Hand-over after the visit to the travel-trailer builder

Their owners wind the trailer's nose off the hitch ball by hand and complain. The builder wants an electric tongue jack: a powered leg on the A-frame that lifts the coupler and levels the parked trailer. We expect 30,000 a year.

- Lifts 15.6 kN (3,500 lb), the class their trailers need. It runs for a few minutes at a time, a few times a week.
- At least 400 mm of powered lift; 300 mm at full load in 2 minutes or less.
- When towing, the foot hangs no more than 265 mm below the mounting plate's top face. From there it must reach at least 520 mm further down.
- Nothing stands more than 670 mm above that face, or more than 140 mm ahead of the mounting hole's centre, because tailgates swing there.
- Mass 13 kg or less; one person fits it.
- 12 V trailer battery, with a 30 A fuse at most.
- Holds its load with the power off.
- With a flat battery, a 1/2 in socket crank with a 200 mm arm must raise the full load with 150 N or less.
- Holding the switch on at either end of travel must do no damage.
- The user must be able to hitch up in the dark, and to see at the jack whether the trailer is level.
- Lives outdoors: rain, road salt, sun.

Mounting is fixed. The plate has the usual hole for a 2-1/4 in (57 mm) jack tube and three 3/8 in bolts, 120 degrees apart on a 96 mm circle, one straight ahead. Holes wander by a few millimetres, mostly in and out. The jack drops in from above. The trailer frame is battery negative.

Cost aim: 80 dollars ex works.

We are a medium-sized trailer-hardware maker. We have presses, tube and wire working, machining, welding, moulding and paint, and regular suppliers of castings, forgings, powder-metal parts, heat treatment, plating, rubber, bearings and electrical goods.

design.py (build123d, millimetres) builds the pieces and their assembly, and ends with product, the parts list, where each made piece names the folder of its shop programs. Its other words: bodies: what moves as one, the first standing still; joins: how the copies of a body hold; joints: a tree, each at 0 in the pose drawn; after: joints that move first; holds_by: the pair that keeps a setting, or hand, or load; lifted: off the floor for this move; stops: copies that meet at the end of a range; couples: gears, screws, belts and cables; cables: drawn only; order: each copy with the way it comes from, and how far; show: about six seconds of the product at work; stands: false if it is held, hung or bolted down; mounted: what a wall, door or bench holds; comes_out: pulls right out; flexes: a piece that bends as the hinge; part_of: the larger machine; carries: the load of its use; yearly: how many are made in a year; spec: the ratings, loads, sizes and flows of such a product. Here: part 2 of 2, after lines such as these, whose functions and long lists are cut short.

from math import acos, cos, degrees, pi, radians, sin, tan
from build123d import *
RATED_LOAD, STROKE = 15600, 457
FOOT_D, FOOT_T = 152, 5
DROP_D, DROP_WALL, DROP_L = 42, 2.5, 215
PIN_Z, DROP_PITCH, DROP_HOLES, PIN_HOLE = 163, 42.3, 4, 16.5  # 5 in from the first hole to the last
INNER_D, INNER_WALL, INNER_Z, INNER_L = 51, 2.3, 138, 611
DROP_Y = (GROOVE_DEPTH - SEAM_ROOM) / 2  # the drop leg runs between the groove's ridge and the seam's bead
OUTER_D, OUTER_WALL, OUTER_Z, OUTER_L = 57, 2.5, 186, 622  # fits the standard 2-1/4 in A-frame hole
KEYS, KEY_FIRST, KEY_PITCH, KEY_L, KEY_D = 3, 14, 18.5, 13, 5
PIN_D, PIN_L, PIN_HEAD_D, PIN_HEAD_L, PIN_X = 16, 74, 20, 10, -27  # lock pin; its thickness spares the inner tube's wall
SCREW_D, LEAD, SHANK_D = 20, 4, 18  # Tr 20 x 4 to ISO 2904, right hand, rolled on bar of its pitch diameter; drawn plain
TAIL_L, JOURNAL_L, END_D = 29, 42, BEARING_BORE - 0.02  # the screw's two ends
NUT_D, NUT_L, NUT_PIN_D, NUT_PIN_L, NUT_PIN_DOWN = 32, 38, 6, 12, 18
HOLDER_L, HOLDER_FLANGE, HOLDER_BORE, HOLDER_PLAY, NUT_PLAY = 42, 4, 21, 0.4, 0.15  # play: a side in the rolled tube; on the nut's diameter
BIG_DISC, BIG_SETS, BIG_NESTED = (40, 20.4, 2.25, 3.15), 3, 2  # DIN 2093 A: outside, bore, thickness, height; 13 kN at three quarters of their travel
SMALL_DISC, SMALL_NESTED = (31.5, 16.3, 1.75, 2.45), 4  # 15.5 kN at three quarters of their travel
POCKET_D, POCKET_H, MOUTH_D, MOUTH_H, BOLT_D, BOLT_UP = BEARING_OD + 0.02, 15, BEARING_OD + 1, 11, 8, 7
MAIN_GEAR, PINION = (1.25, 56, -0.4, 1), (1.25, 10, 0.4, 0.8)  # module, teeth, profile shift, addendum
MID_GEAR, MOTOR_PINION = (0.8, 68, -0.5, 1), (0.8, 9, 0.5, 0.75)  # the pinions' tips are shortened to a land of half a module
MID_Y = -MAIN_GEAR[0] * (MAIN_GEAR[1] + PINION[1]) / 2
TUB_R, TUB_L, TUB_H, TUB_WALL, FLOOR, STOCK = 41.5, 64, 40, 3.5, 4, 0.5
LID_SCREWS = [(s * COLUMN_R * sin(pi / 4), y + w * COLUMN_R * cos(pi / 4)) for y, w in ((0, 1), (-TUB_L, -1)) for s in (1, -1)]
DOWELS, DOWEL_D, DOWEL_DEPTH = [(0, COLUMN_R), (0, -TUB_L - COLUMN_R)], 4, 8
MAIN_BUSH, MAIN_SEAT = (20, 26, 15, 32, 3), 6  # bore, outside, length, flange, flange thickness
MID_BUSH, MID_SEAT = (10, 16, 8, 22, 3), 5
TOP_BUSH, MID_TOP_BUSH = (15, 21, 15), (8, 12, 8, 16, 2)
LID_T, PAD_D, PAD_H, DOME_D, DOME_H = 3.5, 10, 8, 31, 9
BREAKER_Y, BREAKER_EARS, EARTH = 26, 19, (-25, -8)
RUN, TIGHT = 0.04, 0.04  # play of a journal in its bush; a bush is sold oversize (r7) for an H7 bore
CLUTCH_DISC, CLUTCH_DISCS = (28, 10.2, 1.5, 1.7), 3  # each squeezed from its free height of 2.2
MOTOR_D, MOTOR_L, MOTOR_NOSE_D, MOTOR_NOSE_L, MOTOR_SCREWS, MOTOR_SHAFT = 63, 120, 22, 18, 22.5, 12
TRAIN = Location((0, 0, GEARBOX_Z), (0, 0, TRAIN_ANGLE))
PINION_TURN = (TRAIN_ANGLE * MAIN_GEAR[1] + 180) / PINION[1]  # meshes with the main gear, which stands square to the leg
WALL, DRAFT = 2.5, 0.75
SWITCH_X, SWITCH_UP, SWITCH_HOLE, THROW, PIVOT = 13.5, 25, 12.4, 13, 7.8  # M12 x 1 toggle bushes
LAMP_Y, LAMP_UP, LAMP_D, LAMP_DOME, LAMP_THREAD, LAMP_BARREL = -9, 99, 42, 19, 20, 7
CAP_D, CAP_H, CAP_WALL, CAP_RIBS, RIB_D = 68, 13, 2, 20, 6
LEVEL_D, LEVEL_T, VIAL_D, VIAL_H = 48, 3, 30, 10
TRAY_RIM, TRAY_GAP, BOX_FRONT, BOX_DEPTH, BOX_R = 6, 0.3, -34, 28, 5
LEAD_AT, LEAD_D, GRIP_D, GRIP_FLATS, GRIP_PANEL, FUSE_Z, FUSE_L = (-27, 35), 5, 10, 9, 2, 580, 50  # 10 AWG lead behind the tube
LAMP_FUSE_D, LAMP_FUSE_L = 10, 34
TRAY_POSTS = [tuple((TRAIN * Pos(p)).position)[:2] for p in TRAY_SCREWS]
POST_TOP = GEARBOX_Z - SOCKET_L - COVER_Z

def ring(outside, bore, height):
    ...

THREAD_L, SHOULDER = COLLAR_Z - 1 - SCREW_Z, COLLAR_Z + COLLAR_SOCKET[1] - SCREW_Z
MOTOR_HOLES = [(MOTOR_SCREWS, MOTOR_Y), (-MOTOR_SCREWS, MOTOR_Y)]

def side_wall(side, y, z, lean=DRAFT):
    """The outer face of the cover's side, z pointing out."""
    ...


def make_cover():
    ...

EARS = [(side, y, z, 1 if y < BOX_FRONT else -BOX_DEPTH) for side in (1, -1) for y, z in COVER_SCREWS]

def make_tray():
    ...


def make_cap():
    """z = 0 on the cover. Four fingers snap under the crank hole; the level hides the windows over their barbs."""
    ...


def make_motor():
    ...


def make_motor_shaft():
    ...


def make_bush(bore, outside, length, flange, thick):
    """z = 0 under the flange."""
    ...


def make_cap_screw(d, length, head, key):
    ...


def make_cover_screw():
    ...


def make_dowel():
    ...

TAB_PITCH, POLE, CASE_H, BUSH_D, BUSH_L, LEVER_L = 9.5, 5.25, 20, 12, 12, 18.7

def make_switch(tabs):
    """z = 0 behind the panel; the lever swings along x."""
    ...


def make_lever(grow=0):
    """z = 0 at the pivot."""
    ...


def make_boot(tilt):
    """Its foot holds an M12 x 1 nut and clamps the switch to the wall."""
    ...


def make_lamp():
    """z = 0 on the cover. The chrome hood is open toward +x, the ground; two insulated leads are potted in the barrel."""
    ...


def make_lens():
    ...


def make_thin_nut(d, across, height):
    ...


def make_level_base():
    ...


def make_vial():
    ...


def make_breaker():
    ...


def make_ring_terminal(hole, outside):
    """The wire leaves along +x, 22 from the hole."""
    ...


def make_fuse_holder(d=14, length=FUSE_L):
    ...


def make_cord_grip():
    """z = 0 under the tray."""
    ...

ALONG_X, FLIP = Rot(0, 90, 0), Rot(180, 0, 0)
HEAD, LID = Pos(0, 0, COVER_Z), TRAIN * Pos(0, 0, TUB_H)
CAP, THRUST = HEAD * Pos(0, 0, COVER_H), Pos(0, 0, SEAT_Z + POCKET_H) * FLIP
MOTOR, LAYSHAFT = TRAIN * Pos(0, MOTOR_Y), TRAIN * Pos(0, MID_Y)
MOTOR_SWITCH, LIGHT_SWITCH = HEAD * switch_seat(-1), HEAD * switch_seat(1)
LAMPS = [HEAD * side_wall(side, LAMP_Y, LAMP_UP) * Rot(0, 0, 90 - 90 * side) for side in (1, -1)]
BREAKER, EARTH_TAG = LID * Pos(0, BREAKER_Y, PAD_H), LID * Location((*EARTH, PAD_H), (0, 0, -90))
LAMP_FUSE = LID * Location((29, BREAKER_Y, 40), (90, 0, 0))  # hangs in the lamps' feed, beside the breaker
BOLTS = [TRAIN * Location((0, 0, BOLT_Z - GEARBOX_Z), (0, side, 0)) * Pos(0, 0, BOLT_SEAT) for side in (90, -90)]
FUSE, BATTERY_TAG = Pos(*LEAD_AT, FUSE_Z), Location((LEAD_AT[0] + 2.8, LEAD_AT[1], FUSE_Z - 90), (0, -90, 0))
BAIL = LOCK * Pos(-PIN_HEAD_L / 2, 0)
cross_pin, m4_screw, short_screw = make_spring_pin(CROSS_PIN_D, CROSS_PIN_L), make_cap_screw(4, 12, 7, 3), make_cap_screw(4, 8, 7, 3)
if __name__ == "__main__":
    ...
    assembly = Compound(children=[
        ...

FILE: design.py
        TRAIN * Pos(0, 0, MAIN_SEAT) * make_bush(*MAIN_BUSH),  # Main bush
        LAYSHAFT * Pos(0, 0, MID_SEAT) * make_bush(*MID_BUSH),  # Lower pinion bush
        LID * ring(TOP_BUSH[1] + TIGHT, TOP_BUSH[0], TOP_BUSH[2]),  # Top bush
        LID * Pos(0, MID_Y, DOME_H) * FLIP * make_bush(*MID_TOP_BUSH),  # Upper pinion bush
        *[LID * Pos(*p, -DOWEL_DEPTH) * make_dowel() for p in DOWELS],  # Dowel
        *[LID * Pos(*p, LID_T) * m4_screw for p in LID_SCREWS],  # Lid screw

        *[place * ring(16, 8.4, 1.6) for place in BOLTS],  # Bolt washer
        *[place * Pos(0, 0, 1.6) * make_cap_screw(BOLT_D, 16, 13, 6) for place in BOLTS],  # Side bolt
        MOTOR * make_motor(),  # Motor
        MOTOR * Rot(0, 0, -PINION_TURN * MID_GEAR[1] / MOTOR_PINION[1]) * make_motor_shaft(),  # Motor shaft
        *[TRAIN * Pos(*p, FLOOR) * make_cap_screw(5, 12, 8.5, 4) for p in MOTOR_HOLES],  # Motor screw
        HEAD * make_tray(),  # Tray with motor cup
        *[HEAD * Pos(*p, POST_TOP - WALL) * FLIP * m4_screw for p in TRAY_POSTS],  # Tray screw
        HEAD * make_cover(),  # Cover
        *[HEAD * side_wall(side, y, z) * make_cover_screw() for side, y, z, _ in EARS],  # Cover screw
        CAP * make_cap(),  # Cap
        CAP * Pos(0, 0, CAP_H) * make_level_base(),  # Level base
        CAP * Pos(0, 0, CAP_H + LEVEL_T) * make_vial(),  # Level vial
        MOTOR_SWITCH * make_switch([(k * TAB_PITCH, y) for k in (-1, 0, 1) for y in (POLE, -POLE)]),  # Motor switch
        MOTOR_SWITCH * Pos(0, 0, PIVOT) * make_lever(),  # Motor switch lever
        MOTOR_SWITCH * make_boot(0),  # Motor switch boot
        LIGHT_SWITCH * make_switch([(0, 0), (-TAB_PITCH, 0)]),  # Light switch
        LIGHT_SWITCH * Location((0, 0, PIVOT), (0, -THROW, 0)) * make_lever(),  # Light switch lever
        LIGHT_SWITCH * make_boot(-THROW),  # Light switch boot
        *[place * make_lamp() for place in LAMPS],  # LED lamp
        *[place * make_lens() for place in LAMPS],  # Lamp lens
        *[place * Pos(0, 0, -WALL) * FLIP * make_thin_nut(LAMP_THREAD, 24, 3) for place in LAMPS],  # Lamp nut
        BREAKER * make_breaker(),  # Breaker
        *[BREAKER * Pos(x, 0, 1.5) * short_screw for x in (BREAKER_EARS, -BREAKER_EARS)],  # Breaker screw
        EARTH_TAG * make_ring_terminal(4.3, 9.5),  # Earth terminal
        EARTH_TAG * Pos(0, 0, 1) * short_screw,  # Earth screw
        HEAD * Pos(*LEAD_AT, -BOX_DEPTH) * make_cord_grip(),  # Cord grip
        FUSE * make_fuse_holder(),  # Fuse holder
        LAMP_FUSE * make_fuse_holder(LAMP_FUSE_D, LAMP_FUSE_L),  # Lamp fuse holder
        BATTERY_TAG * make_ring_terminal(8.4, 15),  # Battery terminal
    ])


def point(place, x=0, y=0, z=0):
    return tuple((place * Pos(x, y, z)).position)


def way(place, x=0, y=0, z=1):
    return tuple(Vector(point(place, x, y, z)) - place.position)


def copies(name, count):
    return [f"{name}-{k + 1}" for k in range(count)]


def put(names, direction=(0, 0, 1), travel=40, **more):
    return {"put": [n if n[0] == "@" or n[-1].isdigit() else n + "-1" for n in names.split(", ")], "from": direction, "travel": travel, **more}


def made(folder, material, finish, **more):
    return {"folder": folder, "material": material, "finish": finish, **more}


def bought(name, material, finish, grams, **more):
    return {"bought": name, "material": material, "finish": finish, "grams": grams, **more}


def thread(male, d, pitch, start, end, x=0):
    return {"male": male, "d": d, "pitch": pitch, "from": [x, 0, start], "to": [x, 0, end]}


def wire(d, colour, *points):
    return {"d": d, "finish": colour + " plastic", "through": [["frame", p] for p in points]}


def tab(switch, row, pole=0, back=0):
    return point(switch, row * TAB_PITCH, pole * POLE, -CASE_H - 7 - back)


def lamp_wire(side, colour, y, *rest):
    place = LAMPS[side < 0]
    return wire(2.5, colour, point(place, 0, side * y, 1 - LAMP_BARREL), point(place, -4, side * y, -LAMP_BARREL - 4), point(place, -30, side * y, -LAMP_BARREL - 6), *rest)


def motor_wire(colour, pole):
    x, y = -MOTOR_D / 2 - 3.5, 6 * pole
    return wire(4, colour, tab(MOTOR_SWITCH, -1, pole), tab(MOTOR_SWITCH, -1, pole, 3), point(LID, -34, -36 + y, 20 + 3 * pole), point(LID, -46, -48 + y, 4),
                point(MOTOR, -46, 12 + y, -6), point(MOTOR, x, y, -45), point(MOTOR, x, y, -MOTOR_L + 4), point(MOTOR, x + 3, y, -MOTOR_L - 6), point(MOTOR, -MOTOR_SCREWS, y, -MOTOR_L - 6))


RATIO = MID_GEAR[1] / MOTOR_PINION[1] * MAIN_GEAR[1] / PINION[1]  # 42: the rated load takes 0.75 N m and 19 A, and rises 3 mm a second; the clutch slips at 1 N m and 26 A
MOTOR_TURN = STROKE / LEAD * 360 * RATIO
PIN_OUT, BAIL_OPEN = PIN_L + 5, 36
UPPER_DISCS, LOWER_DISCS = copies("Upper disc spring", BIG_SETS * BIG_NESTED), copies("Lower disc spring", SMALL_NESTED)
DOWN, RIGHT, LEFT = (0, 0, -1), (1, 0, 0), (-1, 0, 0)
STEEL, BRONZE = "structural steel S355", "sintered bronze SINT-A50, oil-soaked"
BEARING = "thrust ball bearing 51202, 15 x 32 x 12"
MOTOR_NAME = "permanent-magnet DC motor, 63 mm, 12 V 200 W short duty, 1900 rpm, 1 N m, with pinion shaft"
REVERSER, TOGGLE = "toggle switch M12, (on)-off-(on), DPDT, 30 A 12 V DC", "toggle switch M12, on-off, SPST, 10 A 12 V DC"
LAMP, LEVEL, BOOT = "hooded LED lamp 12 V 1 W, white, M20 x 1.5 barrel, with two leads", "bull's-eye level 30 mm on a 48 mm base", "toggle sealing boot with M12 x 1 nut"
BUSH_THREAD, BOOT_THREAD = [thread(True, BUSH_D, 1, 0.5, BUSH_L)], [thread(False, BUSH_D, 1, WALL, BUSH_L)]
SUPPLY, FEED, GROUND = point(BREAKER, -7, 0, 23), point(BREAKER, 7, 0, 23), point(EARTH_TAG, 20, 0, 2.8)

product = {
    "name": "Electric tongue jack, 12 V, 3,500 lb",
    "yearly": 30000,
    "pieces": {
        "Outer tube": made("outer_tube", STEEL, "black paint"),
        "Guide key": made("guide_key", "cold-heading steel C10C", "black paint"),
        "Flange": made("flange", STEEL, "black paint"),
        "Bearing seat": made("bearing_seat", STEEL, "steel"),
        "Inner tube": made("inner_tube", STEEL, "zinc steel"),
        "Drop leg": made("drop_leg", STEEL, "zinc steel"),
        "Foot": made("foot", STEEL, "zinc steel"),
        "Lock pin": made("lock_pin", "bolt steel 23MnB4", "zinc steel"),
        "Bail": made("bail", "stainless spring steel 301", "stainless steel", flexible=True, set=True),

        "Lead screw": made("lead_screw", "steel C45", "steel", threads=[thread(True, SCREW_D, LEAD, 0, THREAD_L)]),
        "Nut": made("nut", "phosphor bronze", "bronze", threads=[thread(False, SCREW_D, LEAD, 0, NUT_L)]),
        "Nut holder": made("nut_holder", "sintered steel", "steel"),
        "Spring seat": made("spring_seat", "steel C45", "steel"),
        "Thrust washer": made("thrust_washer", "steel C45", "steel"),
        "Collar": made("collar", "steel C45", "steel"),
        "Stop collar": made("stop_collar", "steel C45", "steel"),
        "Clutch plate": made("clutch_plate", "steel C45", "steel"),
        "Spindle": made("spindle", "alloy steel 42CrMo4", "steel"),
        "Main gear": made("main_gear", "sintered steel", "steel"),
        "Intermediate gear": made("intermediate_gear", "sintered steel", "steel"),
        "Pinion shaft": made("pinion_shaft", "case-hardening steel 16MnCr5", "steel"),
        "Gear housing": made("gear_housing", "aluminium A380", "aluminium"),
        "Gear lid": made("gear_lid", "aluminium A380", "aluminium"),
        "Tray with motor cup": made("tray", "ASA", "white plastic"),
        "Cover": made("cover", "ASA", "white plastic"),
        "Cap": made("cap", "ASA", "white plastic"),
        "Motor": bought(MOTOR_NAME, "steel", "black paint", 1500, threads=[thread(False, 5, 0.8, 0, -10, x) for x in (MOTOR_SCREWS, -MOTOR_SCREWS)]),
        "Motor shaft": bought(MOTOR_NAME, "case-hardened steel", "steel", 20),

        "Bearing housing washer": bought(BEARING, "bearing steel 100Cr6", "ground steel", 17),
        "Bearing balls": bought(BEARING, "bearing steel 100Cr6 balls in a pressed steel cage", "bright steel", 11.5),
        "Bearing shaft washer": bought(BEARING, "bearing steel 100Cr6", "ground steel", 17.5),
        "Main bush": bought("flanged sintered bush 20 x 26 x 15, flange 32 x 3", BRONZE, "bronze", 27),
        "Lower pinion bush": bought("flanged sintered bush 10 x 16 x 8, flange 22 x 3", BRONZE, "bronze", 10),
        "Upper pinion bush": bought("flanged sintered bush 8 x 12 x 8, flange 16 x 2", BRONZE, "bronze", 5),
        "Top bush": bought("sintered bronze bush 15 x 21 x 15", BRONZE, "bronze", 17),
        "Upper disc spring": bought("disc spring DIN 2093 A, 40 x 20.4 x 2.25, 6500 N", "spring steel 51CrV4", "blackened steel", 16),
        "Lower disc spring": bought("disc spring DIN 2093 A, 31.5 x 16.3 x 1.75, 3870 N", "spring steel 51CrV4", "blackened steel", 8),
        "Clutch disc spring": bought("disc spring 28 x 10.2 x 1.5, free height 2.2, 2700 N", "spring steel 51CrV4", "blackened steel", 6),
        "Clutch nut": {"bought": "ISO4035 M10x1"},  # set on a rig until the clutch slips at 7.2 N m (38 at the screw), and locked with compound
        "Cross pin": bought("slotted spring pin ISO 8752 8 x 30, heavy duty, 42.76 kN", "spring steel", "blackened steel", 7),
        "Nut pin": bought("slotted spring pin ISO 8752 6 x 12, heavy duty, 26.04 kN", "spring steel", "blackened steel", 1.6),
        "Circlip": bought("shaft circlip DIN 471 20 x 1.2, groove 19 x 1.3", "spring steel", "blackened steel", 1.3),
        "Dowel": {"bought": "ISO2338 4x12"},
        # The machine screws have a nylon locking patch on the thread
        "Lid screw": {"bought": "ISO4762 M4x12", "finish": "zinc steel"},
        "Tray screw": {"bought": "ISO4762 M4x12", "finish": "zinc steel"},
        "Breaker screw": {"bought": "ISO4762 M4x8", "finish": "zinc steel"},
        "Earth screw": {"bought": "ISO4762 M4x8", "finish": "zinc steel"},
        "Motor screw": {"bought": "ISO4762 M5x12", "finish": "zinc steel"},
        "Side bolt": {"bought": "ISO4762 M8x16", "finish": "zinc steel"},
        "Bolt washer": {"bought": "ISO7089 M8"},
        "Cover screw": {"bought": "TAPPING 3.5x12", "finish": "blackened steel"},  # black zinc
        "Level base": bought(LEVEL, "ABS", "black plastic", 6),
        "Level vial": bought(LEVEL, "acrylic", "clear", 7),
        "Motor switch": bought(REVERSER, "brass and thermoset", "black plastic", 25, threads=BUSH_THREAD),
        "Motor switch lever": bought(REVERSER, "brass", "chrome", 5.5),
        "Motor switch boot": bought(BOOT, "rubber EPDM", "black rubber", 4, threads=BOOT_THREAD),
        "Light switch": bought(TOGGLE, "brass and thermoset", "black plastic", 21, threads=BUSH_THREAD),
        "Light switch lever": bought(TOGGLE, "brass", "chrome", 5.5),
        "Light switch boot": bought(BOOT, "rubber EPDM", "black rubber", 4, threads=BOOT_THREAD),
        "LED lamp": bought(LAMP, "zinc", "chrome", 25, threads=[thread(True, LAMP_THREAD, 1.5, 0, -LAMP_BARREL)]),
        "Lamp lens": bought(LAMP, "PC", "clear", 2),
        "Lamp nut": bought("gland lock nut M20 x 1.5", "brass", "nickel", 6, threads=[thread(False, LAMP_THREAD, 1.5, 0, 3)]),
        "Breaker": bought("self-resetting thermal circuit breaker 12 V 20 A", "steel", "zinc steel", 25),
        "Fuse holder": bought("in-line fuse holder with 30 A slow fuse", "PA6", "black plastic", 12),
        "Lamp fuse holder": bought("small in-line fuse holder with 1 A fuse", "PA6", "black plastic", 4),
        "Cord grip": bought("snap-in cord grip for a 10 AWG lead", "PA6", "black plastic", 1),
        "Earth terminal": bought("crimp ring terminal #8, 10 AWG", "copper, tinned", "tin", 1.6),
        "Battery terminal": bought("crimp ring terminal 5/16 in, 10 AWG", "copper, tinned", "tin", 2.3),
    },
    "bodies": {
        "frame": [],
        "rotor": ["Motor shaft-1"],
        # The gear turns with its shaft only up to the clutch's slip torque
        "layshaft": ["Pinion shaft-1", "Intermediate gear-1", "Clutch nut-1", *copies("Clutch plate", 2), *copies("Clutch disc spring", CLUTCH_DISCS)],
        # The balls go round at half the screw's speed, and the end stops' discs and washers lie loose on it
        "screw": ["Lead screw-1", "Spindle-1", "Main gear-1", "Circlip-1", "Collar-1", "Bearing shaft washer-1", "Bearing balls-1",
                  "Stop collar-1", "Thrust washer-1", *copies("Cross pin", 3), *LOWER_DISCS],
        "leg": ["Inner tube-1", "Nut-1", "Nut holder-1", "Spring seat-1", *copies("Nut pin", 2), *UPPER_DISCS],
        "lock pin": ["Lock pin-1"],
        "bail": ["Bail-1"],
        "drop leg": ["Drop leg-1", "Foot-1"],
        "motor lever": ["Motor switch lever-1"],
        "light lever": ["Light switch lever-1"],
    },
    "joins": [
        ["Flange-1", "Outer tube-1", "weld"], ["Foot-1", "Drop leg-1", "weld"],  # 3 mm MIG fillets all round; beads left undrawn
        ["Bearing seat-1", "Outer tube-1", "weld"],  # in the V all round, dressed flush
        *[[key, "Outer tube-1", "weld"] for key in copies("Guide key", KEYS)],  # plug welds from outside, while a grooved mandrel sets the depth
        ["Main bush-1", "Gear housing-1", "press"], ["Lower pinion bush-1", "Gear housing-1", "press"],
        ["Top bush-1", "Gear lid-1", "press"], ["Upper pinion bush-1", "Gear lid-1", "press"],
        *[[dowel, "Gear housing-1", "press"] for dowel in copies("Dowel", 2)],
        *[[pin, "Lead screw-1", "press"] for pin in copies("Cross pin", 3)], ["Cross pin-1", "Stop collar-1", "press"], ["Cross pin-2", "Collar-1", "press"],
        *[[pin, other, "press"] for pin in copies("Nut pin", 2) for other in ("Nut-1", "Nut holder-1", "Inner tube-1")],
        ["Circlip-1", "Spindle-1", "snap"], ["Cap-1", "Cover-1", "snap"],
        ["Cord grip-1", "Tray with motor cup-1", "snap"], ["Level base-1", "Cap-1", "glue"],
    ],
    "joints": [
        {"name": "motor", "type": "hinge", "on": "frame", "moves": "rotor", "at": point(MOTOR), "axis": [0, 0, 1], "range": [0, MOTOR_TURN]},
        {"name": "layshaft", "type": "hinge", "on": "frame", "moves": "layshaft", "at": point(LAYSHAFT), "axis": [0, 0, 1]},
        {"name": "screw", "type": "hinge", "on": "frame", "moves": "screw", "at": point(TRAIN), "axis": [0, 0, 1]},
        # In use the foot stays on the ground, and the frame rises with the trailer
        {"name": "lift", "type": "slide", "on": "frame", "moves": "leg", "at": [0, 0, OUTER_Z], "axis": DOWN, "range": [0, STROKE], "lifted": True},
        {"name": "pin", "type": "slide", "on": "leg", "moves": "lock pin", "at": [0, DROP_Y, PIN_Z], "axis": LEFT, "range": [0, PIN_OUT],
         "after": {"bail": BAIL_OPEN}, "comes_out": True, "holds_by": ["Bail-1", "Inner tube-1"]},
        # A thumb first springs the eye 14 mm along the pin and over its tip (16 N, 940 MPa), then swings it clear on its hook
        {"name": "bail", "type": "hinge", "on": "lock pin", "moves": "bail", "at": point(BAIL), "axis": way(BAIL), "range": [0, BAIL_OPEN], "flexes": "Bail-1"},
        {"name": "drop", "type": "slide", "on": "leg", "moves": "drop leg", "at": [0, DROP_Y, PIN_Z], "axis": [0, 0, 1], "range": [INNER_Z - FOOT_T - DROP_L, INNER_Z - FOOT_T],
         "after": {"bail": BAIL_OPEN, "pin": PIN_OUT}, "comes_out": True, "lifted": True, "holds_by": ["Lock pin-1", "Drop leg-1"]},
        {"name": "motor switch", "type": "hinge", "on": "frame", "moves": "motor lever", "at": point(MOTOR_SWITCH, z=PIVOT), "axis": LEFT, "range": [-THROW, THROW],
         "flexes": "Motor switch boot-1"},
        {"name": "light switch", "type": "hinge", "on": "frame", "moves": "light lever", "at": point(LIGHT_SWITCH, z=PIVOT), "axis": LEFT, "range": [0, 2 * THROW],
         "flexes": "Light switch boot-1"},
    ],
    "couples": [
        {"follows": "layshaft", "drive": "motor", "ratio": -MOTOR_PINION[1] / MID_GEAR[1], "between": ["Intermediate gear-1", "Motor shaft-1"]},
        {"follows": "screw", "drive": "layshaft", "ratio": -PINION[1] / MAIN_GEAR[1], "between": ["Main gear-1", "Pinion shaft-1"]},
        {"follows": "lift", "drive": "screw", "ratio": LEAD / 360, "between": ["Nut-1", "Lead screw-1"]},
    ],
    "stops": [
        # The leg runs on into the disc springs, 2 mm inward and 0.5 outward, until the clutch slips at 13 to 14 kN
        {"joint": "lift", "at": 0, "between": [UPPER_DISCS[-1], "Collar-1"]},
        {"joint": "lift", "at": STROKE, "between": ["Nut holder-1", "Thrust washer-1"]},
        {"joint": "drop", "at": INNER_Z - FOOT_T, "between": ["Foot-1", "Inner tube-1"]},  # the foot's weld bead meets first
    ],
    "cables": [
        # Battery, fuse, breaker, reversing switch; the return is through the gearbox, the tube and the trailer
        # The lead is 1.5 m long, the cover's wires have slack to lift it, and tabs take insulated flag receptacles
        wire(LEAD_D, "black", point(BATTERY_TAG, 14, 0, 2.8), point(FUSE, z=-20), point(FUSE)),
        wire(LEAD_D, "black", point(FUSE, z=FUSE_L), point(HEAD, *LEAD_AT, -BOX_DEPTH - 15), point(HEAD, *LEAD_AT, -BOX_DEPTH + 12), point(HEAD, -46, 36, 40),
             point(HEAD, -47, 36, TUB_H + 75), point(BREAKER, -22, 0, 28), SUPPLY),
        wire(4, "red", FEED, point(BREAKER, 2, 0, 33), point(LID, -22, 14, 38), point(LID, -22, -8, 38), tab(MOTOR_SWITCH, 0, -1, 8), tab(MOTOR_SWITCH, 0, -1)),
        wire(4, "green", tab(MOTOR_SWITCH, 0, 1), tab(MOTOR_SWITCH, 0, 1, 6), point(LID, -40, -18, 30), point(EARTH_TAG, 30, -8, 6), point(EARTH_TAG, 26, 0, 2.8), GROUND),
        *[wire(3, "red", tab(MOTOR_SWITCH, 1, p), tab(MOTOR_SWITCH, 0, 0, 10 + 2 * p), tab(MOTOR_SWITCH, -1, -p)) for p in (1, -1)],
        motor_wire("red", 1), motor_wire("black", -1),
        # 1 A fuse, light switch and the two lamps in parallel, in 16 AWG
        wire(2.5, "red", FEED, point(BREAKER, 14, 9, 31), point(LAMP_FUSE, -4, 0, -12), point(LAMP_FUSE)),
        wire(2.5, "red", point(LAMP_FUSE, z=LAMP_FUSE_L), point(LAMP_FUSE, -3, 0, LAMP_FUSE_L + 8), tab(LIGHT_SWITCH, 0, 0, 8), tab(LIGHT_SWITCH, 0)),
        *[lamp_wire(s, "white", -4, point(LID, 22 * s, -19, 19), tab(LIGHT_SWITCH, -1, 0, 5), tab(LIGHT_SWITCH, -1)) for s in (1, -1)],
        lamp_wire(1, "green", 4, point(LID, 26, -22, 15), point(LID, 0, -19, 18), point(LID, -20, -22, 17), point(EARTH_TAG, 27, 0, 9), GROUND),
        lamp_wire(-1, "green", 4, point(LID, -38, -24, 16), point(EARTH_TAG, 28, -5, 3), GROUND),
    ],
    "order": [
        put("Lead screw"), put("Nut", DOWN, STROKE + HOLDER_L + TAIL_L + 10), put("Nut holder", DOWN, STROKE + HOLDER_L + TAIL_L),
        put("Thrust washer-1", DOWN), *[put(disc, DOWN) for disc in LOWER_DISCS], put("Stop collar", DOWN), put("Cross pin-1", RIGHT),
        put("Inner tube", DOWN, INNER_L), put("Nut pin-1", RIGHT), put("Nut pin-2", LEFT), put("Spring seat", travel=80),
        *[put(disc, travel=80) for disc in UPPER_DISCS],
        put("Collar", travel=60), put("Cross pin-2", RIGHT), put("Bearing shaft washer, Bearing balls, Bearing housing washer", travel=60),
        {"group": "tube", "steps": [put("Outer tube"), put("Flange", DOWN, 200), put(", ".join(copies("Guide key", KEYS)), (0, -1, 0)), put("Bearing seat")]},
        put("@tube", travel=660), put("Thrust washer-2"), put("Cross pin-3", RIGHT),
        {"group": "clutch", "steps": [
            put("Pinion shaft"), put("Clutch plate-1"), put("Intermediate gear"), put("Clutch plate-2"), *map(put, copies("Clutch disc spring", CLUTCH_DISCS)), put("Clutch nut")]},
        {"group": "lid", "steps": [put("Gear lid"), put("Top bush, Upper pinion bush", DOWN)]},
        {"group": "tray", "steps": [put("Tray with motor cup"), put("Cord grip", DOWN)]},
        {"group": "head", "steps": [  # built on the bench, where no tube stands in the screwdriver's way
            put("Gear housing"), put("Main bush, Lower pinion bush, Dowel-1, Dowel-2", travel=60), put("Motor, Motor shaft", DOWN, 110), put("Motor screw-1, Motor screw-2", travel=60),
            put("Spindle", DOWN, 160), put("Main gear", travel=100), put("Circlip", travel=80), put("@clutch", travel=100),
            put("@lid", travel=70), put(", ".join(copies("Lid screw", 4))), put("Breaker, Earth terminal"), put("Breaker screw-1, Breaker screw-2, Earth screw"),
            put("@tray", DOWN, 120), put(", ".join(copies("Tray screw", 4)), DOWN, 60)]},
        put("@head", travel=200),
        *[put(f"{name}-{k + 1}", way(place)) for k, place in enumerate(BOLTS) for name in ("Bolt washer", "Side bolt")],
        {"group": "cover", "steps": [
            put("Cover"),
            *[step for name, place, tilt in (("Motor switch", MOTOR_SWITCH, 0), ("Light switch", LIGHT_SWITCH, -THROW)) for step in (
                {"put": [f"{name}-1", f"{name} lever-1"], "path": [way(place, z=-BUSH_L - 1), way(place * Rot(0, tilt, 0), z=-22), [0, 0, -180]]},
                put(f"{name} boot", way(place), 70))],
            *[step for k, place in enumerate(LAMPS, 1) for step in (
                put(f"LED lamp-{k}, Lamp lens-{k}", way(place)), {"put": [f"Lamp nut-{k}"], "path": [way(place, z=-15), [0, 0, -120]]})]]},
        put("Lamp fuse holder"), put("@cover", travel=200),
        *[put(f"Cover screw-{k}", way(side_wall(side, y, z))) for k, (side, y, z, _) in enumerate(EARS, 1)],
        put("Cap"), put("Level base, Level vial"), put("Fuse holder, Battery terminal", (0, 1, 0), 60),
        {"group": "foot", "steps": [put("Foot"), put("Drop leg")]},
        put("@foot", DOWN, 100),
        # The bail goes in swung open, with its hook straight; the hook is then bent over, and the eye sprung onto the tip
        {"group": "pin", "steps": [put("Lock pin"), put("Bail", way(BAIL), turn={"at": point(BAIL), "axis": way(BAIL), "angle": BAIL_OPEN})]},
        put("@pin", LEFT, PIN_OUT),  # with the bail held open, which then springs over the tip
    ],
    "show": [
        {"move": {"light switch": 2 * THROW}, "light": True, "seconds": 0.5},
        {"move": {"motor switch": THROW}, "seconds": 0.3},
        {"move": {"motor": 0.8 * MOTOR_TURN}, "seconds": 2.5, "steady": True},
        {"move": {"motor switch": -THROW}, "seconds": 0.5},
        {"move": {"motor": 0}, "seconds": 2, "steady": True},
        {"move": {"motor switch": 0}, "seconds": 0.3},
    ],
    "carries": [{"on": ["Foot-1"], "newtons": RATED_LOAD, "way": [0, 0, 1]}],
    "stands": False, "mounted": ["Flange-1"], "part_of": "trailer",
    "spec": {
        "volts": 12, "watts": 230,
        "work": [{"drive": "motor", "by": "motor", "out": "lift", "travel": STROKE, "newtons": RATED_LOAD, "rated": 1000}],
        "loads": [{"on": "Foot-1", "newtons": RATED_LOAD, "way": [0, 0, 1], "at": [0, DROP_Y, 0]}, {"joint": "screw", "newton_metres": 38}],  # 28 N m lifts the rated load; the clutch slips at 38
    },
}
